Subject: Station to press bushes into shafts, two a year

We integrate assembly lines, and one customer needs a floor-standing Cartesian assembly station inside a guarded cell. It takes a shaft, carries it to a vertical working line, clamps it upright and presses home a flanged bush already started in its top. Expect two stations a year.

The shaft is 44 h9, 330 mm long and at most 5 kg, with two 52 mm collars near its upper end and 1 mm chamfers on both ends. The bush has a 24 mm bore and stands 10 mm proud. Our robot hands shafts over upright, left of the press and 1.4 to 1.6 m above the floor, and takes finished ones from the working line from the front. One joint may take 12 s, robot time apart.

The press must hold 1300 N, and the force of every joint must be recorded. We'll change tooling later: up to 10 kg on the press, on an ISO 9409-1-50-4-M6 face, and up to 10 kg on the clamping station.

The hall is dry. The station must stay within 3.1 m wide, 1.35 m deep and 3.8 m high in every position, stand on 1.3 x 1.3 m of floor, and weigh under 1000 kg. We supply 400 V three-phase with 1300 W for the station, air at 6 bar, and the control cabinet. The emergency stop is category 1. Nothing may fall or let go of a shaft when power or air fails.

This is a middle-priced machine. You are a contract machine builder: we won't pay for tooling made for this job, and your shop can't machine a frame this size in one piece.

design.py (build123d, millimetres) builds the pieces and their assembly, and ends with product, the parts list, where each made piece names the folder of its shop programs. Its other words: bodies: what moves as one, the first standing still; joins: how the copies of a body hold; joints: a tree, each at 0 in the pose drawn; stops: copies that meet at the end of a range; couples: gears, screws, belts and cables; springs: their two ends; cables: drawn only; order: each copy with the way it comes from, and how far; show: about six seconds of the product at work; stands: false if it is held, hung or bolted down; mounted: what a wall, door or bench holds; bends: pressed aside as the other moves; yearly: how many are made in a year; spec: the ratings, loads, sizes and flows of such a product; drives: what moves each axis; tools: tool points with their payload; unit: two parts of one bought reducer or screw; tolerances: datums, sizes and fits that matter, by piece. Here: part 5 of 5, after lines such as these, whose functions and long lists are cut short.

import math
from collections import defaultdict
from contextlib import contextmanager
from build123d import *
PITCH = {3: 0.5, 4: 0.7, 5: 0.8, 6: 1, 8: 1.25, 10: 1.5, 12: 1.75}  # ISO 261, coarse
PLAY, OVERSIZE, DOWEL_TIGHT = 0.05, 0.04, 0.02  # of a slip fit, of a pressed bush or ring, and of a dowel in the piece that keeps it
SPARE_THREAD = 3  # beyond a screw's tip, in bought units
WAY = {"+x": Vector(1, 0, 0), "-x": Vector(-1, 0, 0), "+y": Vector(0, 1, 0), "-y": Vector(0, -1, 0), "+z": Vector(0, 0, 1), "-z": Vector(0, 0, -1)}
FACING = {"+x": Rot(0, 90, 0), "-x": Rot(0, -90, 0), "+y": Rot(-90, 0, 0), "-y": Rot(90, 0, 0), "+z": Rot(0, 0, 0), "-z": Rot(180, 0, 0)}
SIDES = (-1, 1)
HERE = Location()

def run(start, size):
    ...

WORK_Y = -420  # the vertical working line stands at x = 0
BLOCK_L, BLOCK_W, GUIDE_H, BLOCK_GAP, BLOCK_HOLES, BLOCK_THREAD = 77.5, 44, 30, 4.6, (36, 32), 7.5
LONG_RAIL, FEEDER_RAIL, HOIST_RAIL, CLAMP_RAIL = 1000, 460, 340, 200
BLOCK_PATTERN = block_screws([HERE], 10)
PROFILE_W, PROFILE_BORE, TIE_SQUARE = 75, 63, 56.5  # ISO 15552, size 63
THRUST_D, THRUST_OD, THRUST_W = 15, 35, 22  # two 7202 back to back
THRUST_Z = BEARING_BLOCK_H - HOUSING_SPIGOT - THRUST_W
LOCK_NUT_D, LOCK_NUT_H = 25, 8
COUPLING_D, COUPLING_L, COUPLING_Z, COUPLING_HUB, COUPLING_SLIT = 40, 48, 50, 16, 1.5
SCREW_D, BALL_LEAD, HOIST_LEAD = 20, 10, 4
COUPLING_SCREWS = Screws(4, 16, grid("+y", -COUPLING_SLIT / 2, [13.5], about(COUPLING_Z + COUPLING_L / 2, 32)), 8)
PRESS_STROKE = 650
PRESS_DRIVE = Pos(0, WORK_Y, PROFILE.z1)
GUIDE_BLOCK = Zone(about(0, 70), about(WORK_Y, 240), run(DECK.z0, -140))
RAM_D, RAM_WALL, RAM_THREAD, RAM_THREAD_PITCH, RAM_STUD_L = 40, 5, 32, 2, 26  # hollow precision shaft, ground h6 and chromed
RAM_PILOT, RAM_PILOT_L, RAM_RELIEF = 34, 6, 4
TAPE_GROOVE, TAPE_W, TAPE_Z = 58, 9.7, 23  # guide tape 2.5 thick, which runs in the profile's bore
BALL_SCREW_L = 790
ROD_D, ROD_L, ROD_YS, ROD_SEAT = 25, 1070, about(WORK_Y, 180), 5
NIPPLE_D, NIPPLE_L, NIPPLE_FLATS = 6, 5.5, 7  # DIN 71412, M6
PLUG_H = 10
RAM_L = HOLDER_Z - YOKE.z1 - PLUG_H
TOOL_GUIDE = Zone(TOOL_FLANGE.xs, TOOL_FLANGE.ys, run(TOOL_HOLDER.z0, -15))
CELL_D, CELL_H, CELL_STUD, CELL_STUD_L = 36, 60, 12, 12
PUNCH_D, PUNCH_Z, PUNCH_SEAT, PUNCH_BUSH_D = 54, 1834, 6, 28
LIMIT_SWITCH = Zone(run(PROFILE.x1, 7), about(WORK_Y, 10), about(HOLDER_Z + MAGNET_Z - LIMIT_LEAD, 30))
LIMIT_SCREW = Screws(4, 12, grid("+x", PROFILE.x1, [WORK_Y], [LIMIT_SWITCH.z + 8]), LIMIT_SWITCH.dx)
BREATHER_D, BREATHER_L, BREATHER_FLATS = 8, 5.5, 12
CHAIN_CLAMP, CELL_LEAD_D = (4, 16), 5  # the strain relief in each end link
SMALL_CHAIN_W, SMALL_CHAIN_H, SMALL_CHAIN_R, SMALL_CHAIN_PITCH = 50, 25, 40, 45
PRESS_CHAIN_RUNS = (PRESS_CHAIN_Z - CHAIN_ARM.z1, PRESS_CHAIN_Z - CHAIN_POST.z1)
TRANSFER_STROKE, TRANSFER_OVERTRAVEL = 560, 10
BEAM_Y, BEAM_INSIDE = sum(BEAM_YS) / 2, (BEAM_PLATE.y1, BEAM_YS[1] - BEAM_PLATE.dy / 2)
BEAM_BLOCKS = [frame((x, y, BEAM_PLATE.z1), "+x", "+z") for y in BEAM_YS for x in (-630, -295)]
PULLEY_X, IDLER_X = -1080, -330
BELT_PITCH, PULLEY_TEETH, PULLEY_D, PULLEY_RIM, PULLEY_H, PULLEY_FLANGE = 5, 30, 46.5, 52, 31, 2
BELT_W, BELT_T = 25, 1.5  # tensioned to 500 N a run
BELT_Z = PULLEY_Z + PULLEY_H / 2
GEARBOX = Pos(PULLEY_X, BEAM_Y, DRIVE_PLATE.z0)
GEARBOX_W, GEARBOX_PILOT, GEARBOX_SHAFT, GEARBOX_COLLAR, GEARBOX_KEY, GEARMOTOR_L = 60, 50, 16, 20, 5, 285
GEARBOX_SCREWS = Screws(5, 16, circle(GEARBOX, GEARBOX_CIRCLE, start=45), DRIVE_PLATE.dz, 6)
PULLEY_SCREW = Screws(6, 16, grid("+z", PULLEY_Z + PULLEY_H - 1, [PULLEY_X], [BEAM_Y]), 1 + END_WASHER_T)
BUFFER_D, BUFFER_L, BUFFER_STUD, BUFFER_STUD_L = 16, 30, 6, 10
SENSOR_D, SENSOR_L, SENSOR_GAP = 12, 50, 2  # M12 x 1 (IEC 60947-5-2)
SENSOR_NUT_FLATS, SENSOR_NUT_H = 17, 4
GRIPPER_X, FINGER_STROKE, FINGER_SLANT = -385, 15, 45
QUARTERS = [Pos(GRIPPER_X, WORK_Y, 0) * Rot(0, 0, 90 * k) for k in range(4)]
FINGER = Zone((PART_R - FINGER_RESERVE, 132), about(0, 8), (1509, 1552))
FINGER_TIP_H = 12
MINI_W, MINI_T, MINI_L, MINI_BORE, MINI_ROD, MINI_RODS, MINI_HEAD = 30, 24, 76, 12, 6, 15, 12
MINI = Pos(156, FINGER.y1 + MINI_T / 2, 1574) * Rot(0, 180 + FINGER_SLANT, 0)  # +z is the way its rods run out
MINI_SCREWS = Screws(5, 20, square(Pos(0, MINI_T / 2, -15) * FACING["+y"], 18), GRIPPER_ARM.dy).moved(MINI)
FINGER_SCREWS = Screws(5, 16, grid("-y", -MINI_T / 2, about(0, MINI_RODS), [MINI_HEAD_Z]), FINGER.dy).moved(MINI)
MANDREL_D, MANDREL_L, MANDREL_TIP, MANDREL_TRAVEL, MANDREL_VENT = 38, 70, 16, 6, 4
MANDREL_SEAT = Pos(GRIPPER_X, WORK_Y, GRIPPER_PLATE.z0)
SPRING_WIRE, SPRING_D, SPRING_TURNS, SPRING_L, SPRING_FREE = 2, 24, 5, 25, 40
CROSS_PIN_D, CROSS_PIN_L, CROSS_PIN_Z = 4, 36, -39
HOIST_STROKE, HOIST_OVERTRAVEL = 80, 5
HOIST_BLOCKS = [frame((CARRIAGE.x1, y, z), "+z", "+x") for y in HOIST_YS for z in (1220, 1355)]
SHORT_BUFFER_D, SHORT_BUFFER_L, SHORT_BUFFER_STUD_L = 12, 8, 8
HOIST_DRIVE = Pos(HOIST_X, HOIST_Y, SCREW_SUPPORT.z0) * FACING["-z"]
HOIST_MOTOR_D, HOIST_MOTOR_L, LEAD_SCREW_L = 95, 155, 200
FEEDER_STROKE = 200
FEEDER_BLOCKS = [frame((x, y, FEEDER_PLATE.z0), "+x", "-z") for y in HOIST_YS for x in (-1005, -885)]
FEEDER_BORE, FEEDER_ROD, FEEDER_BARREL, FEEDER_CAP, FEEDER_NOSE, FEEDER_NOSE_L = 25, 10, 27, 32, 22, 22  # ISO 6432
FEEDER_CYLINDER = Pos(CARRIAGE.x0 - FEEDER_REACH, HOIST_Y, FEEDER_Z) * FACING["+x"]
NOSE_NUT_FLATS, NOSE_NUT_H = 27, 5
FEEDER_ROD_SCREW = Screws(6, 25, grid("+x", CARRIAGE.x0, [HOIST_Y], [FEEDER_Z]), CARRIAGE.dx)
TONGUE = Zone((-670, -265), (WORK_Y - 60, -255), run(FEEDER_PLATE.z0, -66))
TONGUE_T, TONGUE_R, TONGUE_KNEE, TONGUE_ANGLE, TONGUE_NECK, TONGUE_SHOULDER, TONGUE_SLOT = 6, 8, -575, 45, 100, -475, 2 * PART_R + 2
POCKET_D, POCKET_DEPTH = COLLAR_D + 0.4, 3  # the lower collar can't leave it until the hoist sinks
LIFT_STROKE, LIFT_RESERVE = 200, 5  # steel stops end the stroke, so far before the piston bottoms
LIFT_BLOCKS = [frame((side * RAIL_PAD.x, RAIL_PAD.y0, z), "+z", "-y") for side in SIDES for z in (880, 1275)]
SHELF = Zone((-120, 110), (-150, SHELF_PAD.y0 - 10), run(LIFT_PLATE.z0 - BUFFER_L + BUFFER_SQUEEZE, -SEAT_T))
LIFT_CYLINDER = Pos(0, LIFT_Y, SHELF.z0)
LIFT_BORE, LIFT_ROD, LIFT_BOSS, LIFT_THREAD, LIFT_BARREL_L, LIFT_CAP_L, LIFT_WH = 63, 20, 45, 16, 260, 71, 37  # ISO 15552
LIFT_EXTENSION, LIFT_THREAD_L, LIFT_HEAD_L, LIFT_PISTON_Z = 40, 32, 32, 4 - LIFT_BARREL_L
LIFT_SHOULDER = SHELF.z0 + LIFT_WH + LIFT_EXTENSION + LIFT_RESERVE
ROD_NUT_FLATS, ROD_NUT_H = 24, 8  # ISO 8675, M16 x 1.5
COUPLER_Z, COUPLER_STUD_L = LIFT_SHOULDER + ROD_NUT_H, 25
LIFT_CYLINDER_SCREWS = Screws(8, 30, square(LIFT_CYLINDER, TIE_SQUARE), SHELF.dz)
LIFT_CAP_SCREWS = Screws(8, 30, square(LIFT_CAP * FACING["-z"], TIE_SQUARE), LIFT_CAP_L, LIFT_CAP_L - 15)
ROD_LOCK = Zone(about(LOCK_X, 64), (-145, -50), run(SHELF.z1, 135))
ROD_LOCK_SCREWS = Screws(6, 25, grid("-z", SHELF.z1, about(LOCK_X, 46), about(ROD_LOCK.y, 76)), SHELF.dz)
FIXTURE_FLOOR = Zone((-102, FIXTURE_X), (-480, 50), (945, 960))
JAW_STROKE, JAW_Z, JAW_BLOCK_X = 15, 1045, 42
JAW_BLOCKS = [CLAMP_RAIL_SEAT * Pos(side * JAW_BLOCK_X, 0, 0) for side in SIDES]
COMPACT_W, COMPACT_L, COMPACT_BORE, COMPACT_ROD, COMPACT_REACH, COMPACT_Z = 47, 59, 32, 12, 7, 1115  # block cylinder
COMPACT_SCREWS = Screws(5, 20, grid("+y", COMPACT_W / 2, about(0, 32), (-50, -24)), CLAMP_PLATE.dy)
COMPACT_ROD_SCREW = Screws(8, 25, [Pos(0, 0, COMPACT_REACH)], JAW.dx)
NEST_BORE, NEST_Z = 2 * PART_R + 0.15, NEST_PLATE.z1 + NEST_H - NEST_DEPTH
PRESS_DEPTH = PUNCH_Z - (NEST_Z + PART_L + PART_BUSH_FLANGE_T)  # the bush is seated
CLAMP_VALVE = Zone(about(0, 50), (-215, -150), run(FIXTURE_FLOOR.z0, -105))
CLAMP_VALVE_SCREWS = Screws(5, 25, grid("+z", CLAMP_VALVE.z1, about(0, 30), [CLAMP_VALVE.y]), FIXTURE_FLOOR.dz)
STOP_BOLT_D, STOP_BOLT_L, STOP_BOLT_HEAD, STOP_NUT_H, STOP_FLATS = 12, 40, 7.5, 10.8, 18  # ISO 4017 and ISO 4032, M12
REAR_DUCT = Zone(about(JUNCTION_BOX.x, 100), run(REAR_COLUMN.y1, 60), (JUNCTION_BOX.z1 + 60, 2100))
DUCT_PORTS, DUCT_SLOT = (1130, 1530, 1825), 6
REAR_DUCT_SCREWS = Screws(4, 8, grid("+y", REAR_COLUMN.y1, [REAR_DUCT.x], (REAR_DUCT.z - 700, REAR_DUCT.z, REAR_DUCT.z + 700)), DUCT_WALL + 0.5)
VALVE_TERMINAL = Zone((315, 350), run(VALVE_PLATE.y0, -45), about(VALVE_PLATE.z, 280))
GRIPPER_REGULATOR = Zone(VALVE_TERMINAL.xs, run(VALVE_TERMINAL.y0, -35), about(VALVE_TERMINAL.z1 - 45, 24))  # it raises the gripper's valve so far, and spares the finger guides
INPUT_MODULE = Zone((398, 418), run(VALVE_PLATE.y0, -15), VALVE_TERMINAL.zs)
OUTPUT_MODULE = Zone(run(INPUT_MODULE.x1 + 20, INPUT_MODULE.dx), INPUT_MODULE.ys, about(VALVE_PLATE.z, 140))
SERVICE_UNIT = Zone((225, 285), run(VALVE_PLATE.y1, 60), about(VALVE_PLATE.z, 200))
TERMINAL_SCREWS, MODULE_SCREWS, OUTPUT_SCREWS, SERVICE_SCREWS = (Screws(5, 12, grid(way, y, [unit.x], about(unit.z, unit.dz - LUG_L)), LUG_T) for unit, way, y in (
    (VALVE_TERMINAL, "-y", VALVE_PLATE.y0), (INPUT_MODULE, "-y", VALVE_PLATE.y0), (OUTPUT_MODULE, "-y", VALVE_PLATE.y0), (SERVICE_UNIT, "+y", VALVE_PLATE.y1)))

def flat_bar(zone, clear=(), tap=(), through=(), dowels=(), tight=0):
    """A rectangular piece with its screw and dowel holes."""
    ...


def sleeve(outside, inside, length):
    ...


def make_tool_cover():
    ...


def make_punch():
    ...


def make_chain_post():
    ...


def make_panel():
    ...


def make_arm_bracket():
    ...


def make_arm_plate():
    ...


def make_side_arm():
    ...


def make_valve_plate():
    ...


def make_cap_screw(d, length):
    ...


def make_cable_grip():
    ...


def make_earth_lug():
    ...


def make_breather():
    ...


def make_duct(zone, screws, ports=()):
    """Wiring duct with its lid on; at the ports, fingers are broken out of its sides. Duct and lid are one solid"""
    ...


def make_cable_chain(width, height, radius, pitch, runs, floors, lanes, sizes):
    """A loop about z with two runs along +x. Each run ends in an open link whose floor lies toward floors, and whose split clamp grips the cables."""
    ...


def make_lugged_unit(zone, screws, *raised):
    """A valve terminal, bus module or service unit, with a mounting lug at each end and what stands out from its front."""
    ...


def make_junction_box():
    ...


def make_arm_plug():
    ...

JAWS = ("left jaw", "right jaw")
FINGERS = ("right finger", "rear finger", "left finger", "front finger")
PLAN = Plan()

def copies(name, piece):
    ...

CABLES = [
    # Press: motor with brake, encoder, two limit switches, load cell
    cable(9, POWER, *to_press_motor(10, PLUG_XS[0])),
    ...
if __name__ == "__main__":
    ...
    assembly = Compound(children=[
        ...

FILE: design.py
        *copies("Punch bush", sleeve(PUNCH_BUSH_D + OVERSIZE, ROD_D + PLAY, TOOL_GUIDE.dz)),  # Punch bush
        *copies("Punch", make_punch()),  # Punch
        *copies("Tool cover", make_tool_cover()),  # Tool cover
        *copies("Chain post", make_chain_post()),  # Chain post
        *copies("Press cable chain", make_cable_chain(SMALL_CHAIN_W, SMALL_CHAIN_H, SMALL_CHAIN_R, SMALL_CHAIN_PITCH, PRESS_CHAIN_RUNS, (1, -1), [0], [CELL_LEAD_D])),  # Press cable chain
        *copies("Breather", make_breather()),  # Breather
        *copies("Limit switch", flat_bar(LIMIT_SWITCH, clear=[LIMIT_SCREW])),  # Limit switch
        *copies("Panel", make_panel()),  # Panel
        *copies("Arm bracket", make_arm_bracket()),  # Arm bracket
        *copies("Arm plate", make_arm_plate()),  # Arm plate
        *copies("Side arm", make_side_arm()),  # Side arm
        *copies("Arm plug", make_arm_plug()),  # Arm plug
        *copies("Junction box", make_junction_box()),  # Junction box
        *copies("Rear duct", make_duct(REAR_DUCT, REAR_DUCT_SCREWS, DUCT_PORTS)),  # Rear duct
        *copies("Valve plate", make_valve_plate()),  # Valve plate
        *copies("Valve terminal", make_lugged_unit(VALVE_TERMINAL, TERMINAL_SCREWS, GRIPPER_REGULATOR)),  # Valve terminal
        *copies("Input module", make_lugged_unit(INPUT_MODULE, MODULE_SCREWS)),  # Input module
        *copies("Output module", make_lugged_unit(OUTPUT_MODULE, OUTPUT_SCREWS)),  # Output module
        *copies("Air service unit", make_lugged_unit(SERVICE_UNIT, SERVICE_SCREWS)),  # Air service unit
        *copies("Cable grip", make_cable_grip()),  # Cable grip
        *copies("Earth lug", make_earth_lug()),  # Earth lug
        *copies("Screw M4x8 thread lock", make_cap_screw(4, 8)),  # Screw M4x8 thread lock
        *copies("Screw M4x12", make_cap_screw(4, 12)),  # Screw M4x12
        *copies("Screw M4x12 thread lock", make_cap_screw(4, 12)),  # Screw M4x12 thread lock
        *copies("Screw M4x16", make_cap_screw(4, 16)),  # Screw M4x16
        *copies("Screw M5x8 thread lock", make_cap_screw(5, 8)),  # Screw M5x8 thread lock
        *copies("Screw M5x10 thread lock", make_cap_screw(5, 10)),  # Screw M5x10 thread lock
        *copies("Screw M5x12", make_cap_screw(5, 12)),  # Screw M5x12
        *copies("Screw M5x12 thread lock", make_cap_screw(5, 12)),  # Screw M5x12 thread lock
        *copies("Screw M5x16", make_cap_screw(5, 16)),  # Screw M5x16
        *copies("Screw M5x16 thread lock", make_cap_screw(5, 16)),  # Screw M5x16 thread lock
        *copies("Screw M5x20", make_cap_screw(5, 20)),  # Screw M5x20
        *copies("Screw M5x25", make_cap_screw(5, 25)),  # Screw M5x25
        *copies("Screw M5x70", make_cap_screw(5, 70)),  # Screw M5x70
        *copies("Screw M6x16", make_cap_screw(6, 16)),  # Screw M6x16
        *copies("Screw M6x16 thread lock", make_cap_screw(6, 16)),  # Screw M6x16 thread lock
        *copies("Screw M6x20", make_cap_screw(6, 20)),  # Screw M6x20
        *copies("Screw M6x25", make_cap_screw(6, 25)),  # Screw M6x25
        *copies("Screw M6x25 thread lock", make_cap_screw(6, 25)),  # Screw M6x25 thread lock
        *copies("Screw M6x30", make_cap_screw(6, 30)),  # Screw M6x30
        *copies("Screw M6x40", make_cap_screw(6, 40)),  # Screw M6x40
        *copies("Screw M6x40 thread lock", make_cap_screw(6, 40)),  # Screw M6x40 thread lock
        *copies("Screw M6x50", make_cap_screw(6, 50)),  # Screw M6x50
        *copies("Screw M8x20", make_cap_screw(8, 20)),  # Screw M8x20
        *copies("Screw M8x25", make_cap_screw(8, 25)),  # Screw M8x25
        *copies("Screw M8x30", make_cap_screw(8, 30)),  # Screw M8x30
        *copies("Screw M8x35", make_cap_screw(8, 35)),  # Screw M8x35
        *copies("Screw M8x35 thread lock", make_cap_screw(8, 35)),  # Screw M8x35 thread lock
        *copies("Screw M8x45", make_cap_screw(8, 45)),  # Screw M8x45
        *copies("Screw M10x30", make_cap_screw(10, 30)),  # Screw M10x30
        *copies("Screw M10x30 thread lock", make_cap_screw(10, 30)),  # Screw M10x30 thread lock
        *copies("Screw M10x35 thread lock", make_cap_screw(10, 35)),  # Screw M10x35 thread lock
        *copies("Screw M10x60", make_cap_screw(10, 60)),  # Screw M10x60
        *copies("Screw M12x20 thread lock", make_cap_screw(12, 20)),  # Screw M12x20 thread lock
        *copies("Screw M12x25 thread lock", make_cap_screw(12, 25)),  # Screw M12x25 thread lock
    ])


# ---------------------------------------------------------------- the product

S235, S355, C45, ALU, SHEET_ALU, SHAFT, ACETAL = "mild steel S235", "structural steel S355", "steel C45", "aluminium 6061-T6", "aluminium 5052-H32", "hardened shaft steel", "acetal (POM)"
WHITE, DARK, BLACKENED, BLACK, BRIGHT, ZINC = "#e4e6e8 paint", "#2b2c30 paint", "blackened steel", "black anodised", "aluminium", "zinc steel"


def made(material, finish, *names, **more):
    return {name: {"folder": name.lower().replace(" ", "_"), "material": material, "finish": finish, **more} for name in names}


def bought(what, finish, material, grams, *threads, **more):
    return {"bought": what, "finish": finish, "material": material, "grams": grams, **({"threads": list(threads)} if threads else {}), **more}


def thread(male, d, pitch, z0, z1, seat=HERE):
    return {"male": male, "d": d, "pitch": pitch, "from": list((seat * Pos(0, 0, z0)).position), "to": list((seat * Pos(0, 0, z1)).position)}


def sockets(place, screws, spare=SPARE_THREAD):
    """The tapped holes that a bought unit at place has for a set of screws."""
    return [thread(False, screws.d, PITCH[screws.d], 0, -screws.bite - spare, place.inverse() * seat) for seat in screws.seats]


def spindle_threads(length):
    return thread(True, THRUST_D, 1, THRUST_Z + THRUST_W - 1, THRUST_Z + THRUST_W + LOCK_NUT_H + 2), thread(False, 6, 1, -length, 16 - length)


def slide(name, base, body, at, axis, low, high, **more):
    return {"name": name, "type": "slide", "on": base, "moves": body, "at": list(at.position), "axis": [round(v, 6) for v in axis], "range": [low, high], **more}


def spindle(name, base, at):
    return {"name": name, "type": "hinge", "on": base, "moves": name, "at": list(at.position), "axis": [0, 0, 1]}


def stop(joint, at, *between):
    return {"joint": joint, "at": at, "between": list(between)}


GUIDE = "profile rail guide size 20, sealed, 2% preload"
PRESS_SERVO = "AC servo motor 750 W 400 V 2.4 N m 3000 rpm with multiturn absolute encoder and 24 V brake 3.2 N m, thermal protector"
TRANSFER_SERVO = "AC servo motor 400 W 400 V with multiturn absolute encoder, 24 V brake 1.3 N m, thermal protector and hypoid gearbox 10:1, 11 N m, on tapered roller bearings for 2200 N radial"
HOIST_MOTOR = "gear motor 90 W 400 V 2.7 N m 280 rpm with encoder, 24 V brake and thermal protector"
BALL_SCREW = f"ball screw {SCREW_D} x {BALL_LEAD} with flange nut, flush grease nipple and wipers, ends machined"
LEAD_SCREW = f"lead screw Tr{SCREW_D}x{HOIST_LEAD} with bronze flange nut, ends machined"
THRUST_BEARING = "angular contact ball bearing pair 7202 back to back, 15x35x22"
IDLER_BEARING = "double-row ball bearing 3201-2RS, 12x32x15.9"
LIFT_AIR = f"air cylinder ISO 15552, bore {LIFT_BORE} stroke {LIFT_STROKE + 2 * LIFT_RESERVE}, rod extended by {LIFT_EXTENSION}, 6 bar, cushioned, with two throttle valves and two position sensors"
FEEDER_AIR = f"round air cylinder with ISO 6432 nose and female rod thread, bore {FEEDER_BORE} stroke {FEEDER_STROKE}, 6 bar, cushioned, with two throttle valves and two position sensors"
CLAMP_AIR = f"block air cylinder with side mounting threads, bore {COMPACT_BORE} stroke {JAW_STROKE}, 6 bar, with two position sensors"
FINGER_AIR = f"air cylinder mini slide with size 12 ball guide for 20 N m, 2 x bore {MINI_BORE} stroke {FINGER_STROKE}, 3 bar, with two position sensors"

product = {
    "name": "Pedestal Cartesian assembly station",
    "yearly": 2,
    "pieces": {
        **made(S235, WHITE, "Base beam", "Base cross beam", "Rear cross beam", "Base cap", "Foot tab", "Foot rib", "Base pad", "Rear pad"),
        **made(S235, WHITE, "Left column", "Right column", "Column foot", "Column cap", "Gusset", "Rear column", "Rear flange", "Rear rib"),
        **made(S235, WHITE, "Bracket pad", "Outrigger pad", "Panel pad", "Arm pad", "Rail pad", "Shelf pad", "Stop pad"),
        **made(S235, WHITE, "Left head beam", "Right head beam", "Head cross beam", "Head front plate", "Head cap", "Head pad", "Ledge"),
        **made(S235, WHITE, "Bracket floor", "Bracket back", "Bracket rib", "Bracket lip", "Shelf", "Shelf flange", "Shelf rib"),
        **made(S235, WHITE, "Hoist carriage", "Nut bracket", "Triangle", "Tie bar", "Top bar", "Chain shelf"),
        **made(S235, WHITE, "Arm plate", "Side arm", "Valve plate"),
        **made(S235, DARK, "Outrigger tube", "Outrigger flange", "Hoist plate"),
        **made(S235, BLACKENED, "Deck", "Tool holder", "Tool flange", "Tool guide", "Chain post", "Chain tray", "Screw support", "Lift stop"),
        **made(S235, BLACKENED, "Beam stop", "Lift dog", "Jaw", "Fixture floor", "Tool cover", "Chain cheek"),
        **made(S235, ZINC, "Stop dog", "Switch flag", "Limit flag", "Nest plate"),
        **made(S355, WHITE, "Arm bracket"),
        **made(S355, BLACKENED, "Chain arm"),
        **made(S355, ZINC, "Tongue"),
        **made(C45, "steel", "Idler axle", "Punch rod", "Mandrel post"),
        **made(C45, BLACKENED, "Anvil post", "Float bush", "Centring ring"),
        **made(C45, BLACKENED, "Nut holder", threads=[thread(True, RAM_THREAD, RAM_THREAD_PITCH, -RAM_PILOT_L - RAM_RELIEF, -RAM_STUD_L)]),
        **made(C45, BLACKENED, "Ram plug", threads=[thread(True, RAM_THREAD, RAM_THREAD_PITCH, PLUG_H + RAM_PILOT_L + RAM_RELIEF, PLUG_H + RAM_STUD_L)]),
        **made(SHAFT, "chrome", "Ram tube", threads=[thread(False, RAM_THREAD, RAM_THREAD_PITCH, -RAM_PILOT_L - 1, -RAM_STUD_L - 4, end) for end in (FACING["-z"], Pos(0, 0, RAM_L))]),
        **made("alloy steel 42CrMo4", "steel", "Punch", "Nest", "Jaw pad", "Mandrel"),
        **made("alloy steel 42CrMo4", BLACKENED, "Finger"),
        **made("aluminium 6063-T6", BRIGHT, "Press profile"),
        **made(SHAFT, "steel", "Guide rod", "Lock rod"),
        **made(ALU, BLACK, "Guide block", "Coupling housing", "Yoke", "Beam plate", "Beam spacer", "Tension bar", "Drive plate", "Idler plate", "Chain block"),
        **made(ALU, BLACK, "Gripper plate", "Feeder plate", "Cylinder foot", "Fixture cheek", "Clamp plate", "Jaw carrier", "Sensor post", "Belt anchor", "Belt clamp"),
        **made(ALU, BLACK, "Fixture bridge", "Fixture stay"),
        **made(ALU, "dark grey anodised", "Top plate"),
        **made(ALU, BRIGHT, "Bearing block", "Idler roller", "Gripper arm", "Lift carriage", "Lift web", "Chain driver", "Cable comb"),
        **made(SHEET_ALU, BRIGHT, "Chain guide"),
        **made("steel DC01", "#7f8583 paint", "Panel"),
        **made(ACETAL, "white plastic", "Steady bush"),
        **{name: bought(GUIDE, "steel", "steel", round(2.2 * length)) for name, length in (("Long rail", LONG_RAIL), ("Feeder rail", FEEDER_RAIL), ("Hoist rail", HOIST_RAIL), ("Clamp rail", CLAMP_RAIL))},
        "Runner block": bought(GUIDE, "steel", "steel", 300, *sockets(HERE, BLOCK_PATTERN, BLOCK_THREAD - BLOCK_PATTERN.bite)),
        "Press motor": bought(PRESS_SERVO, BRIGHT, "aluminium", 2900),
        "Press motor rotor": bought(PRESS_SERVO, "steel", "steel", 850),
        "Hoist motor": bought(HOIST_MOTOR, "#4d5866 paint", "aluminium", 3400),
        "Hoist motor rotor": bought(HOIST_MOTOR, "steel", "steel", 850),
        "Transfer motor": bought(TRANSFER_SERVO, BRIGHT, "aluminium", 3500, *sockets(GEARBOX, GEARBOX_SCREWS)),
        "Transfer motor shaft": bought(TRANSFER_SERVO, "steel", "steel", 200, *sockets(GEARBOX, PULLEY_SCREW)),
        "Ball screw": bought(BALL_SCREW, "steel", "steel", 1800, *spindle_threads(BALL_SCREW_L)),
        "Ball nut": bought(BALL_SCREW, "steel", "steel", 350),
        "Lead screw": bought(LEAD_SCREW, "steel", "steel", 500, *spindle_threads(LEAD_SCREW_L)),
        "Lead nut": bought(LEAD_SCREW, "bronze", "bronze", 400),
        "Thrust bearing outer ring": bought(THRUST_BEARING, "steel", "steel", 55),
        "Thrust bearing inner ring": bought(THRUST_BEARING, "steel", "steel", 35),
        "Idler bearing outer ring": bought(IDLER_BEARING, "steel", "steel", 36),
        "Idler bearing inner ring": bought(IDLER_BEARING, "steel", "steel", 22),
        "Lock nut": bought("slotted lock nut M15x1, self-locking", "steel", "steel", 18, thread(False, THRUST_D, 1, 0, LOCK_NUT_H)),
        "Coupling": bought("bellows coupling with clamping hubs, bores 12 and 19, 10 N m", BRIGHT, "aluminium", 110, *sockets(Pos(0, 0, COUPLING_Z), COUPLING_SCREWS)),
        "Ball bushing": bought("linear ball bushing 25x40x58, sealed, with grease groove", "steel", "steel", 200),
        "Ram bush": bought("polymer plain bush 40x44x40", "dark grey plastic", "PA6", 15),
        "Punch bush": bought("wrapped plain bush 25x28x15", "bronze", "bronze", 14),
        "Buffer ring": bought("polyurethane buffer ring 58x42x20", "black rubber", "rubber", 30),
        "Buffer": bought("polyurethane buffer 16x30 with M6 stud", "black rubber", "rubber", 12, thread(True, BUFFER_STUD, 1, 0, -BUFFER_STUD_L)),
        "Short buffer": bought("polyurethane buffer 12x8 with M6 stud", "black rubber", "rubber", 5, thread(True, BUFFER_STUD, 1, 0, -SHORT_BUFFER_STUD_L)),
        "Guide tape": bought(f"PTFE guide tape 2.5 x {TAPE_W}, cut for bore {PROFILE_BORE}", "dark grey plastic", "PTFE", 12),
        "Mandrel spring": bought(f"compression spring, wire {SPRING_WIRE}, outside {SPRING_D + SPRING_WIRE}, free length {SPRING_FREE}, ground ends", "steel", "spring steel", 9),
        "Spring pin": bought(f"spring pin ISO 8752 {CROSS_PIN_D}x{CROSS_PIN_L}", BLACKENED, "spring steel", 2),
        "Load cell": bought("load cell 5 kN with M12 studs, 24 V", "stainless steel", "stainless steel", 350, thread(True, CELL_STUD, 1.75, 0, -CELL_STUD_L), thread(True, CELL_STUD, 1.75, CELL_H, CELL_H + CELL_STUD_L)),
        "Drive pulley": bought(f"timing pulley AT5, {PULLEY_TEETH} teeth, bore {GEARBOX_SHAFT} with keyway", "steel", "steel", 350),
        "Belt": bought(f"toothed belt {BELT_W} AT5, {2 * (IDLER_X - PULLEY_X) + PULLEY_TEETH * BELT_PITCH} long, steel cords", "black rubber", "rubber", 140),
        "Circlip": bought("circlip DIN 472 32x1.2", BLACKENED, "spring steel", 2, flexible=True),
        "Washer": bought("heavy washer DIN 7349 M6", ZINC, "steel", 5),
        "End washer": bought("large washer DIN 440 M6", ZINC, "steel", 5),
        "Magnet": bought("disc magnet NdFeB 8x4", "steel", "steel", 1.5),
        "Lift cylinder": bought(LIFT_AIR, BRIGHT, "aluminium", 1500, *sockets(LIFT_CYLINDER, LIFT_CYLINDER_SCREWS), *sockets(LIFT_CYLINDER, LIFT_CAP_SCREWS)),
        "Lift cylinder end cap": bought(LIFT_AIR, DARK, "aluminium", 550),
        "Lift piston": bought(LIFT_AIR, "steel", "steel", 950, thread(True, LIFT_THREAD, 1.5, *run(LIFT_SHOULDER - SHELF.z0, LIFT_THREAD_L))),
        "Floating coupling": bought("self-aligning rod coupling M16x1.5", ZINC, "steel", 520, thread(False, LIFT_THREAD, 1.5, 0, LIFT_THREAD_L + SPARE_THREAD),
                                    thread(True, LIFT_THREAD, 1.5, *run(FIXTURE_FLOOR.z0 - COUPLER_Z, COUPLER_STUD_L))),
        "Rod lock": bought("rod lock for rod 20, spring-applied, air-released, 2000 N", BLACK, "aluminium", 1900, *sockets(ROD_LOCK.place, ROD_LOCK_SCREWS)),
        "Feeder cylinder": bought(FEEDER_AIR, "stainless steel", "stainless steel", 300, thread(True, FEEDER_NOSE, 1.5, 0, FEEDER_NOSE_L)),
        "Feeder piston": bought(FEEDER_AIR, "steel", "steel", 190, *sockets(FEEDER_CYLINDER, FEEDER_ROD_SCREW)),
        "Clamp cylinder": bought(CLAMP_AIR, BLACK, "aluminium", 250, *sockets(HERE, COMPACT_SCREWS)),
        "Clamp piston": bought(CLAMP_AIR, "steel", "steel", 70, *sockets(HERE, COMPACT_ROD_SCREW)),
        "Finger cylinder": bought(FINGER_AIR, BRIGHT, "aluminium", 160, *sockets(MINI, MINI_SCREWS)),
        "Finger slide": bought(FINGER_AIR, BRIGHT, "steel", 150, *sockets(MINI, FINGER_SCREWS)),
        "Transfer cable chain": bought("cable chain 90x45 R92, 11 links, with strain-relief end links", "#26272b plastic", "PA6", 950),
        "Feeder cable chain": bought("cable chain 90x45 R92, 8 links, with strain-relief end links", "#26272b plastic", "PA6", 680),
        "Press cable chain": bought("cable chain 50x25 R40, 18 links, with strain-relief end links", "#26272b plastic", "PA6", 480),
        "Clamp valve": bought("solenoid valve block 24 V 2 W with regulator and check valves", BRIGHT, "aluminium", 600, *sockets(CLAMP_VALVE.place, CLAMP_VALVE_SCREWS)),
        "Valve terminal": bought("valve terminal, five 5/2 valves 24 V 1 W, with bus node and a regulator set to 3 bar under the gripper's valve", "black plastic", "aluminium", 1050),
        "Input module": bought("input module IP67, 32 inputs 24 V", "black plastic", "PA6", 250),
        "Output module": bought("output module IP67, 4 outputs 24 V 0.5 A", "black plastic", "PA6", 130),
        "Air service unit": bought("air service unit 6 bar with filter, soft-start and dump valve 24 V and pressure switch", BRIGHT, "aluminium", 1100),
        "Sensor box": bought("sensor distributor IP67, 6 ports 24 V", "black plastic", "PA6", 90),
        "Gripper distributor": bought("air and sensor distributor IP67, 4 twin ports behind a pilot-operated check valve, 8 inputs 24 V", "black plastic", "PA6", 90),
        "Junction box": bought("terminal box 200x260x100 IP65 with cable gland plate, earth stud, sockets 24 B, 10 B, 3 x M23 and 2 x M12", "#d4d6d3 paint", "steel", 3700),
        "Rear duct": bought("wiring duct 100x60 with lid", "grey plastic", "PVC", 1300),
        "Press duct": bought("wiring duct 40x30 with lid", "black plastic", "PVC", 280),
        "Home switch": bought("inductive proximity switch M12x1 PNP 24 V", "steel", "brass", 25, thread(True, SENSOR_D, 1, 0, SENSOR_L)),
        "Overtravel switch": bought("inductive proximity switch M12x1 PNP 24 V", "steel", "brass", 25, thread(True, SENSOR_D, 1, 0, SENSOR_L)),
        "Part sensor": bought("optical sensor M12x1 PNP 24 V", "steel", "brass", 25, thread(True, SENSOR_D, 1, 0, SENSOR_L)),
        "Limit switch": bought("magnetic limit switch PNP 24 V", "black plastic", "PA6", 10),
        "Sensor nut": bought("thin nut M12x1", "steel", "brass", 4, thread(False, SENSOR_D, 1, 0, SENSOR_NUT_H)),
        "Grease nipple": bought("grease nipple DIN 71412 A M6", ZINC, "steel", 3, thread(True, NIPPLE_D, 1, 0, -NIPPLE_L)),
        "Cable grip": bought("cable clamp 56x19 with foam lining, strain relief", ZINC, "steel", 30),
        "Arm plug": bought("tube end plug 60x60", "white plastic", "HDPE", 25),
        "Rod nut": bought("thin nut ISO 8675 M16x1.5", ZINC, "steel", 18, thread(False, LIFT_THREAD, 1.5, 0, ROD_NUT_H)),
        "Nose nut": bought("cylinder mounting nut M22x1.5", ZINC, "steel", 10, thread(False, FEEDER_NOSE, 1.5, 0, NOSE_NUT_H)),
        "Breather": bought("sintered breather plug M8", "brass", "brass", 6, thread(True, BREATHER_D, PITCH[BREATHER_D], 0, -BREATHER_L)),
        "Comb insert": bought("slit rubber insert for five cables, strain relief", "black rubber", "rubber", 130),
        "Earth lug": bought("serrated ring lug M5 for 6 mm2, protective earth", "steel", "copper", 4),
        "Stop bolt": {"bought": f"ISO4017 M{STOP_BOLT_D}x{STOP_BOLT_L}"},
        "Stop nut": {"bought": f"ISO4032 M{STOP_BOLT_D}"},
        **{name: {"bought": name.replace("Dowel", "ISO2338")} for name in PLAN.places if name.startswith("Dowel ")},
        **{name: {"bought": "ISO4762 " + name.split()[1], "finish": ZINC} for name in PLAN.places if name.startswith("Screw M")},
    },
    "bodies": dict(PLAN.bodies),
    "joins": PLAN.joins,
    "joints": [
        slide("press", "frame", "ram", GUIDE_BLOCK.at(y=ROD_YS[0]), WAY["+z"], -PRESS_STROKE, 0, flexes="Press cable chain-1"),
        slide("transfer", "frame", "beam", BEAM_BLOCKS[0], WAY["+x"], -TRANSFER_OVERTRAVEL, TRANSFER_STROKE, flexes="Transfer cable chain-1"),
        slide("hoist", "frame", "hoist", HOIST_BLOCKS[0], WAY["+z"], -HOIST_STROKE, HOIST_OVERTRAVEL),
        slide("feeder", "hoist", "feeder", FEEDER_BLOCKS[0], WAY["+x"], -FEEDER_STROKE, 0, flexes="Feeder cable chain-1"),
        slide("lift", "frame", "lift", LIFT_BLOCKS[0], WAY["+z"], 0, LIFT_STROKE),
        *[slide(jaw, "lift", jaw, block, WAY["+x"] * side, 0, JAW_STROKE) for jaw, block, side in zip(JAWS, JAW_BLOCKS, SIDES)],
        *[slide(finger, "beam", finger, quarter * MINI, -Plane(quarter * MINI).z_dir, 0, FINGER_STROKE) for finger, quarter in zip(FINGERS, QUARTERS)],
        slide("mandrel", "beam", "mandrel", MANDREL_SEAT * Pos(0, 0, CROSS_PIN_Z), WAY["+z"], 0, MANDREL_TRAVEL),
        spindle("press screw", "frame", PRESS_DRIVE * Pos(0, 0, THRUST_Z + THRUST_W / 2)),
        spindle("hoist screw", "frame", HOIST_DRIVE * Pos(0, 0, THRUST_Z + THRUST_W / 2)),
        spindle("pulley", "beam", GEARBOX),
        spindle("idler", "beam", Pos(IDLER_X, BEAM_Y, BELT_Z)),
    ],
    "stops": [
        stop("press", 0, "Buffer ring-2", "Guide block-1"), stop("press", -PRESS_STROKE, "Nut holder-1", "Buffer ring-1"),
        stop("transfer", -TRANSFER_OVERTRAVEL, "Buffer-4", "Beam stop-1"), stop("transfer", TRANSFER_STROKE, "Buffer-3", "Beam stop-1"),
        stop("lift", 0, "Fixture floor-1", "Stop bolt-1"), stop("lift", LIFT_STROKE, "Stop bolt-2", "Lift stop-1"),
        stop("hoist", -HOIST_STROKE, "Hoist carriage-1", "Short buffer-1"), stop("hoist", HOIST_OVERTRAVEL, "Hoist carriage-1", "Short buffer-2"),
        *[stop("mandrel", at, "Spring pin-1", "Mandrel post-1") for at in (0, MANDREL_TRAVEL)],
        *[stop("feeder", at, "Feeder cylinder-1", "Feeder piston-1") for at in (-FEEDER_STROKE, 0)],
        *[stop(jaw, at, f"Clamp piston-{k}", f"Clamp cylinder-{k}") for k, jaw in enumerate(JAWS, 1) for at in (0, JAW_STROKE)],
        *[stop(finger, at, f"Finger slide-{k}", f"Finger cylinder-{k}") for k, finger in enumerate(FINGERS, 1) for at in (0, FINGER_STROKE)],
    ],
    "springs": [{"copy": "Mandrel spring-1", "from": ["beam", list(MANDREL_SEAT.position)], "to": ["mandrel", list(MANDREL_SEAT.position - (0, 0, SPRING_L))]}],
    "bends": [[f"Buffer-{k}", "Lift carriage-1"] for k in (1, 2)],
    "couples": [
        {"follows": "press screw", "drive": "press", "ratio": -360 / BALL_LEAD, "between": ["Ball screw-1", "Ball nut-1"], "unit": True},
        {"follows": "hoist screw", "drive": "hoist", "ratio": -360 / HOIST_LEAD, "between": ["Lead screw-1", "Lead nut-1"], "unit": True},
        {"follows": "pulley", "drive": "transfer", "ratio": 360 / (PULLEY_TEETH * BELT_PITCH), "between": ["Drive pulley-1", "Belt anchor-1"], "belt": "Belt-1"},
        {"follows": "idler", "drive": "pulley", "between": ["Idler roller-1", "Drive pulley-1"], "belt": "Belt-1"},
    ],
    "drives": [
        {"joint": "press", "by": ["Press motor-1", "Press motor rotor-1"], "rated": 1300, "peak": 3000, "speed": 500, "brake": True},  # the drive limits the peak
        {"joint": "transfer", "by": ["Transfer motor-1", "Transfer motor shaft-1"], "rated": 450, "peak": 900, "speed": 750, "brake": True},
        {"joint": "hoist", "by": ["Hoist motor-1", "Hoist motor rotor-1"], "rated": 1400, "peak": 2400, "speed": 18, "brake": True},
        {"joint": "feeder", "by": ["Feeder piston-1", "Feeder cylinder-1"], "rated": 245, "peak": 290, "speed": 400},
        {"joint": "lift", "by": ["Lift cylinder-1", "Lift piston-1"], "rated": 1680, "peak": 1870, "speed": 200, "brake": True},  # the brake is the rod lock, on a rod of its own
        *[{"joint": jaw, "by": [f"Clamp cylinder-{k}", f"Clamp piston-{k}"], "rated": 410, "peak": 480, "speed": 50} for k, jaw in enumerate(JAWS, 1)],
        *[{"joint": finger, "by": [f"Finger cylinder-{k}", f"Finger slide-{k}"], "rated": 50, "peak": 68, "speed": 100} for k, finger in enumerate(FINGERS, 1)],
    ],
    "tools": [
        {"on": "Punch-1", "at": [0, WORK_Y, PUNCH_Z], "payload_kg": 10},
        {"on": "Gripper plate-1", "at": [GRIPPER_X, WORK_Y, FINGER.z0 + FINGER_TIP_H], "payload_kg": 5},
        {"on": "Tongue-1", "at": [GRIPPER_X, WORK_Y, TONGUE.z0 + TONGUE_T - POCKET_DEPTH], "payload_kg": 5},
        {"on": "Nest-1", "at": [0, WORK_Y, NEST_Z], "payload_kg": 10},
    ],
    # Rails, all in the control cabinet: 400 V 3~ behind a 10 A breaker feeds the three drives there; a power supply gives 24 V
    # fused 5 A for logic and sensors, and 24 V fused 3 A, switched, for brakes and valves. Air: 6 bar to the service unit.
    # The junction box's sockets: 24 B for the motors, their brakes and earth; 10 B for both 24 V rails and the six limit switches;
    # an M23 for each encoder, with its motor's thermal protector and home switch; an M12 each for the load cell and the bus.
    # Earth goes on to a lug on the rear column, through the unpainted seats to the rest of the frame, and in its own core to each motor.
    # Press motor (2 A, 6 A peak) and its brake (24 V 0.5 A): servo drive 1 and its brake output, cable 4 x 1.5 + 2 x 0.5 mm2.
    # Transfer motor (1.2 A, 3.6 A peak) and its brake (0.3 A): servo drive 2 and its brake output, 4 x 1 + 2 x 0.5 mm2.
    # Hoist motor (0.4 A, 1.2 A peak) and its brake (0.3 A): inverter and its brake relay, 4 x 1 + 2 x 0.5 mm2.
    # Each encoder has a screened cable to its drive. Limit and home switches go to the drives' inputs, the load cell to an
    # analogue input. The valve terminal's bus node feeds the input module (the cylinders' sensors and the part sensor) and the
    # output module, which switches the clamp valve (24 V 0.1 A) by a lead of its own, 2 x 0.5 mm2.
    # The cell's stop button opens a safety relay in the cabinet (stop category 1): the drives brake for 0.2 s, then safe torque off
    # follows and the switched rail drops. The three brakes fall in, the dump valve vents and the rod lock grips the lift; check valves
    # keep fingers and jaws shut. At a restart the soft-start valve fills the cylinders before the rod lock lets go.
    "cables": CABLES,
    "order": PLAN.order,
    "show": [
        {"move": {"hoist": -HOIST_STROKE / 8}, "seconds": 0.6},
        {"move": {"feeder": -FEEDER_STROKE, "hoist": -HOIST_STROKE / 4}, "seconds": 0.6},
        {"move": {"transfer": -GRIPPER_X, "hoist": -HOIST_STROKE * 3 / 8, **dict.fromkeys(JAWS, JAW_STROKE)}, "seconds": 0.8},
        {"move": {"lift": LIFT_STROKE, "hoist": -HOIST_STROKE / 2}, "seconds": 1},
        {"move": dict.fromkeys(JAWS, 0), "seconds": 0.3},
        {"move": dict.fromkeys(FINGERS, FINGER_STROKE), "seconds": 0.2},
        {"move": {"lift": 0}, "seconds": 1},
        {"move": {"transfer": 0}, "seconds": 0.7},
        {"move": {"press": -PRESS_DEPTH, "feeder": 0}, "seconds": 1.4},
        {"move": {"press": 0, "hoist": 0}, "seconds": 2.3},
        {"move": dict.fromkeys(FINGERS, 0), "seconds": 0.2},
    ],
    # Dowel holes are reamed through both pieces once they are aligned, then opened in the loose one; each piece lists its own reaming
    "tolerances": {"together": [["Fixture floor", "Nest plate"], ["Base pad", "Column foot"], ["Rear pad", "Rear flange"], ["Head pad", "Column cap"], ["Lift web", "Fixture cheek"],
                                ["Ledge", "Deck"], ["Bracket pad", "Bracket back"], ["Outrigger pad", "Outrigger flange"], ["Shelf pad", "Shelf flange"]]},
    # It is anchored to the floor and runs only inside the cell's guard; the controller keeps press, transfer and lift out of each other's way.
    "stands": False,
    "mounted": [f"Foot tab-{k}" for k in range(1, 5)],
    "spec": {
        "grams": 720000,
        "volts": 400,
        "watts": 1300,
        "loads": [{"on": "Nest-1", "newtons": 1300, "way": [0, 0, -1]}, {"on": "Punch-1", "newtons": 1300, "way": [0, 0, 1]}],
    },
}
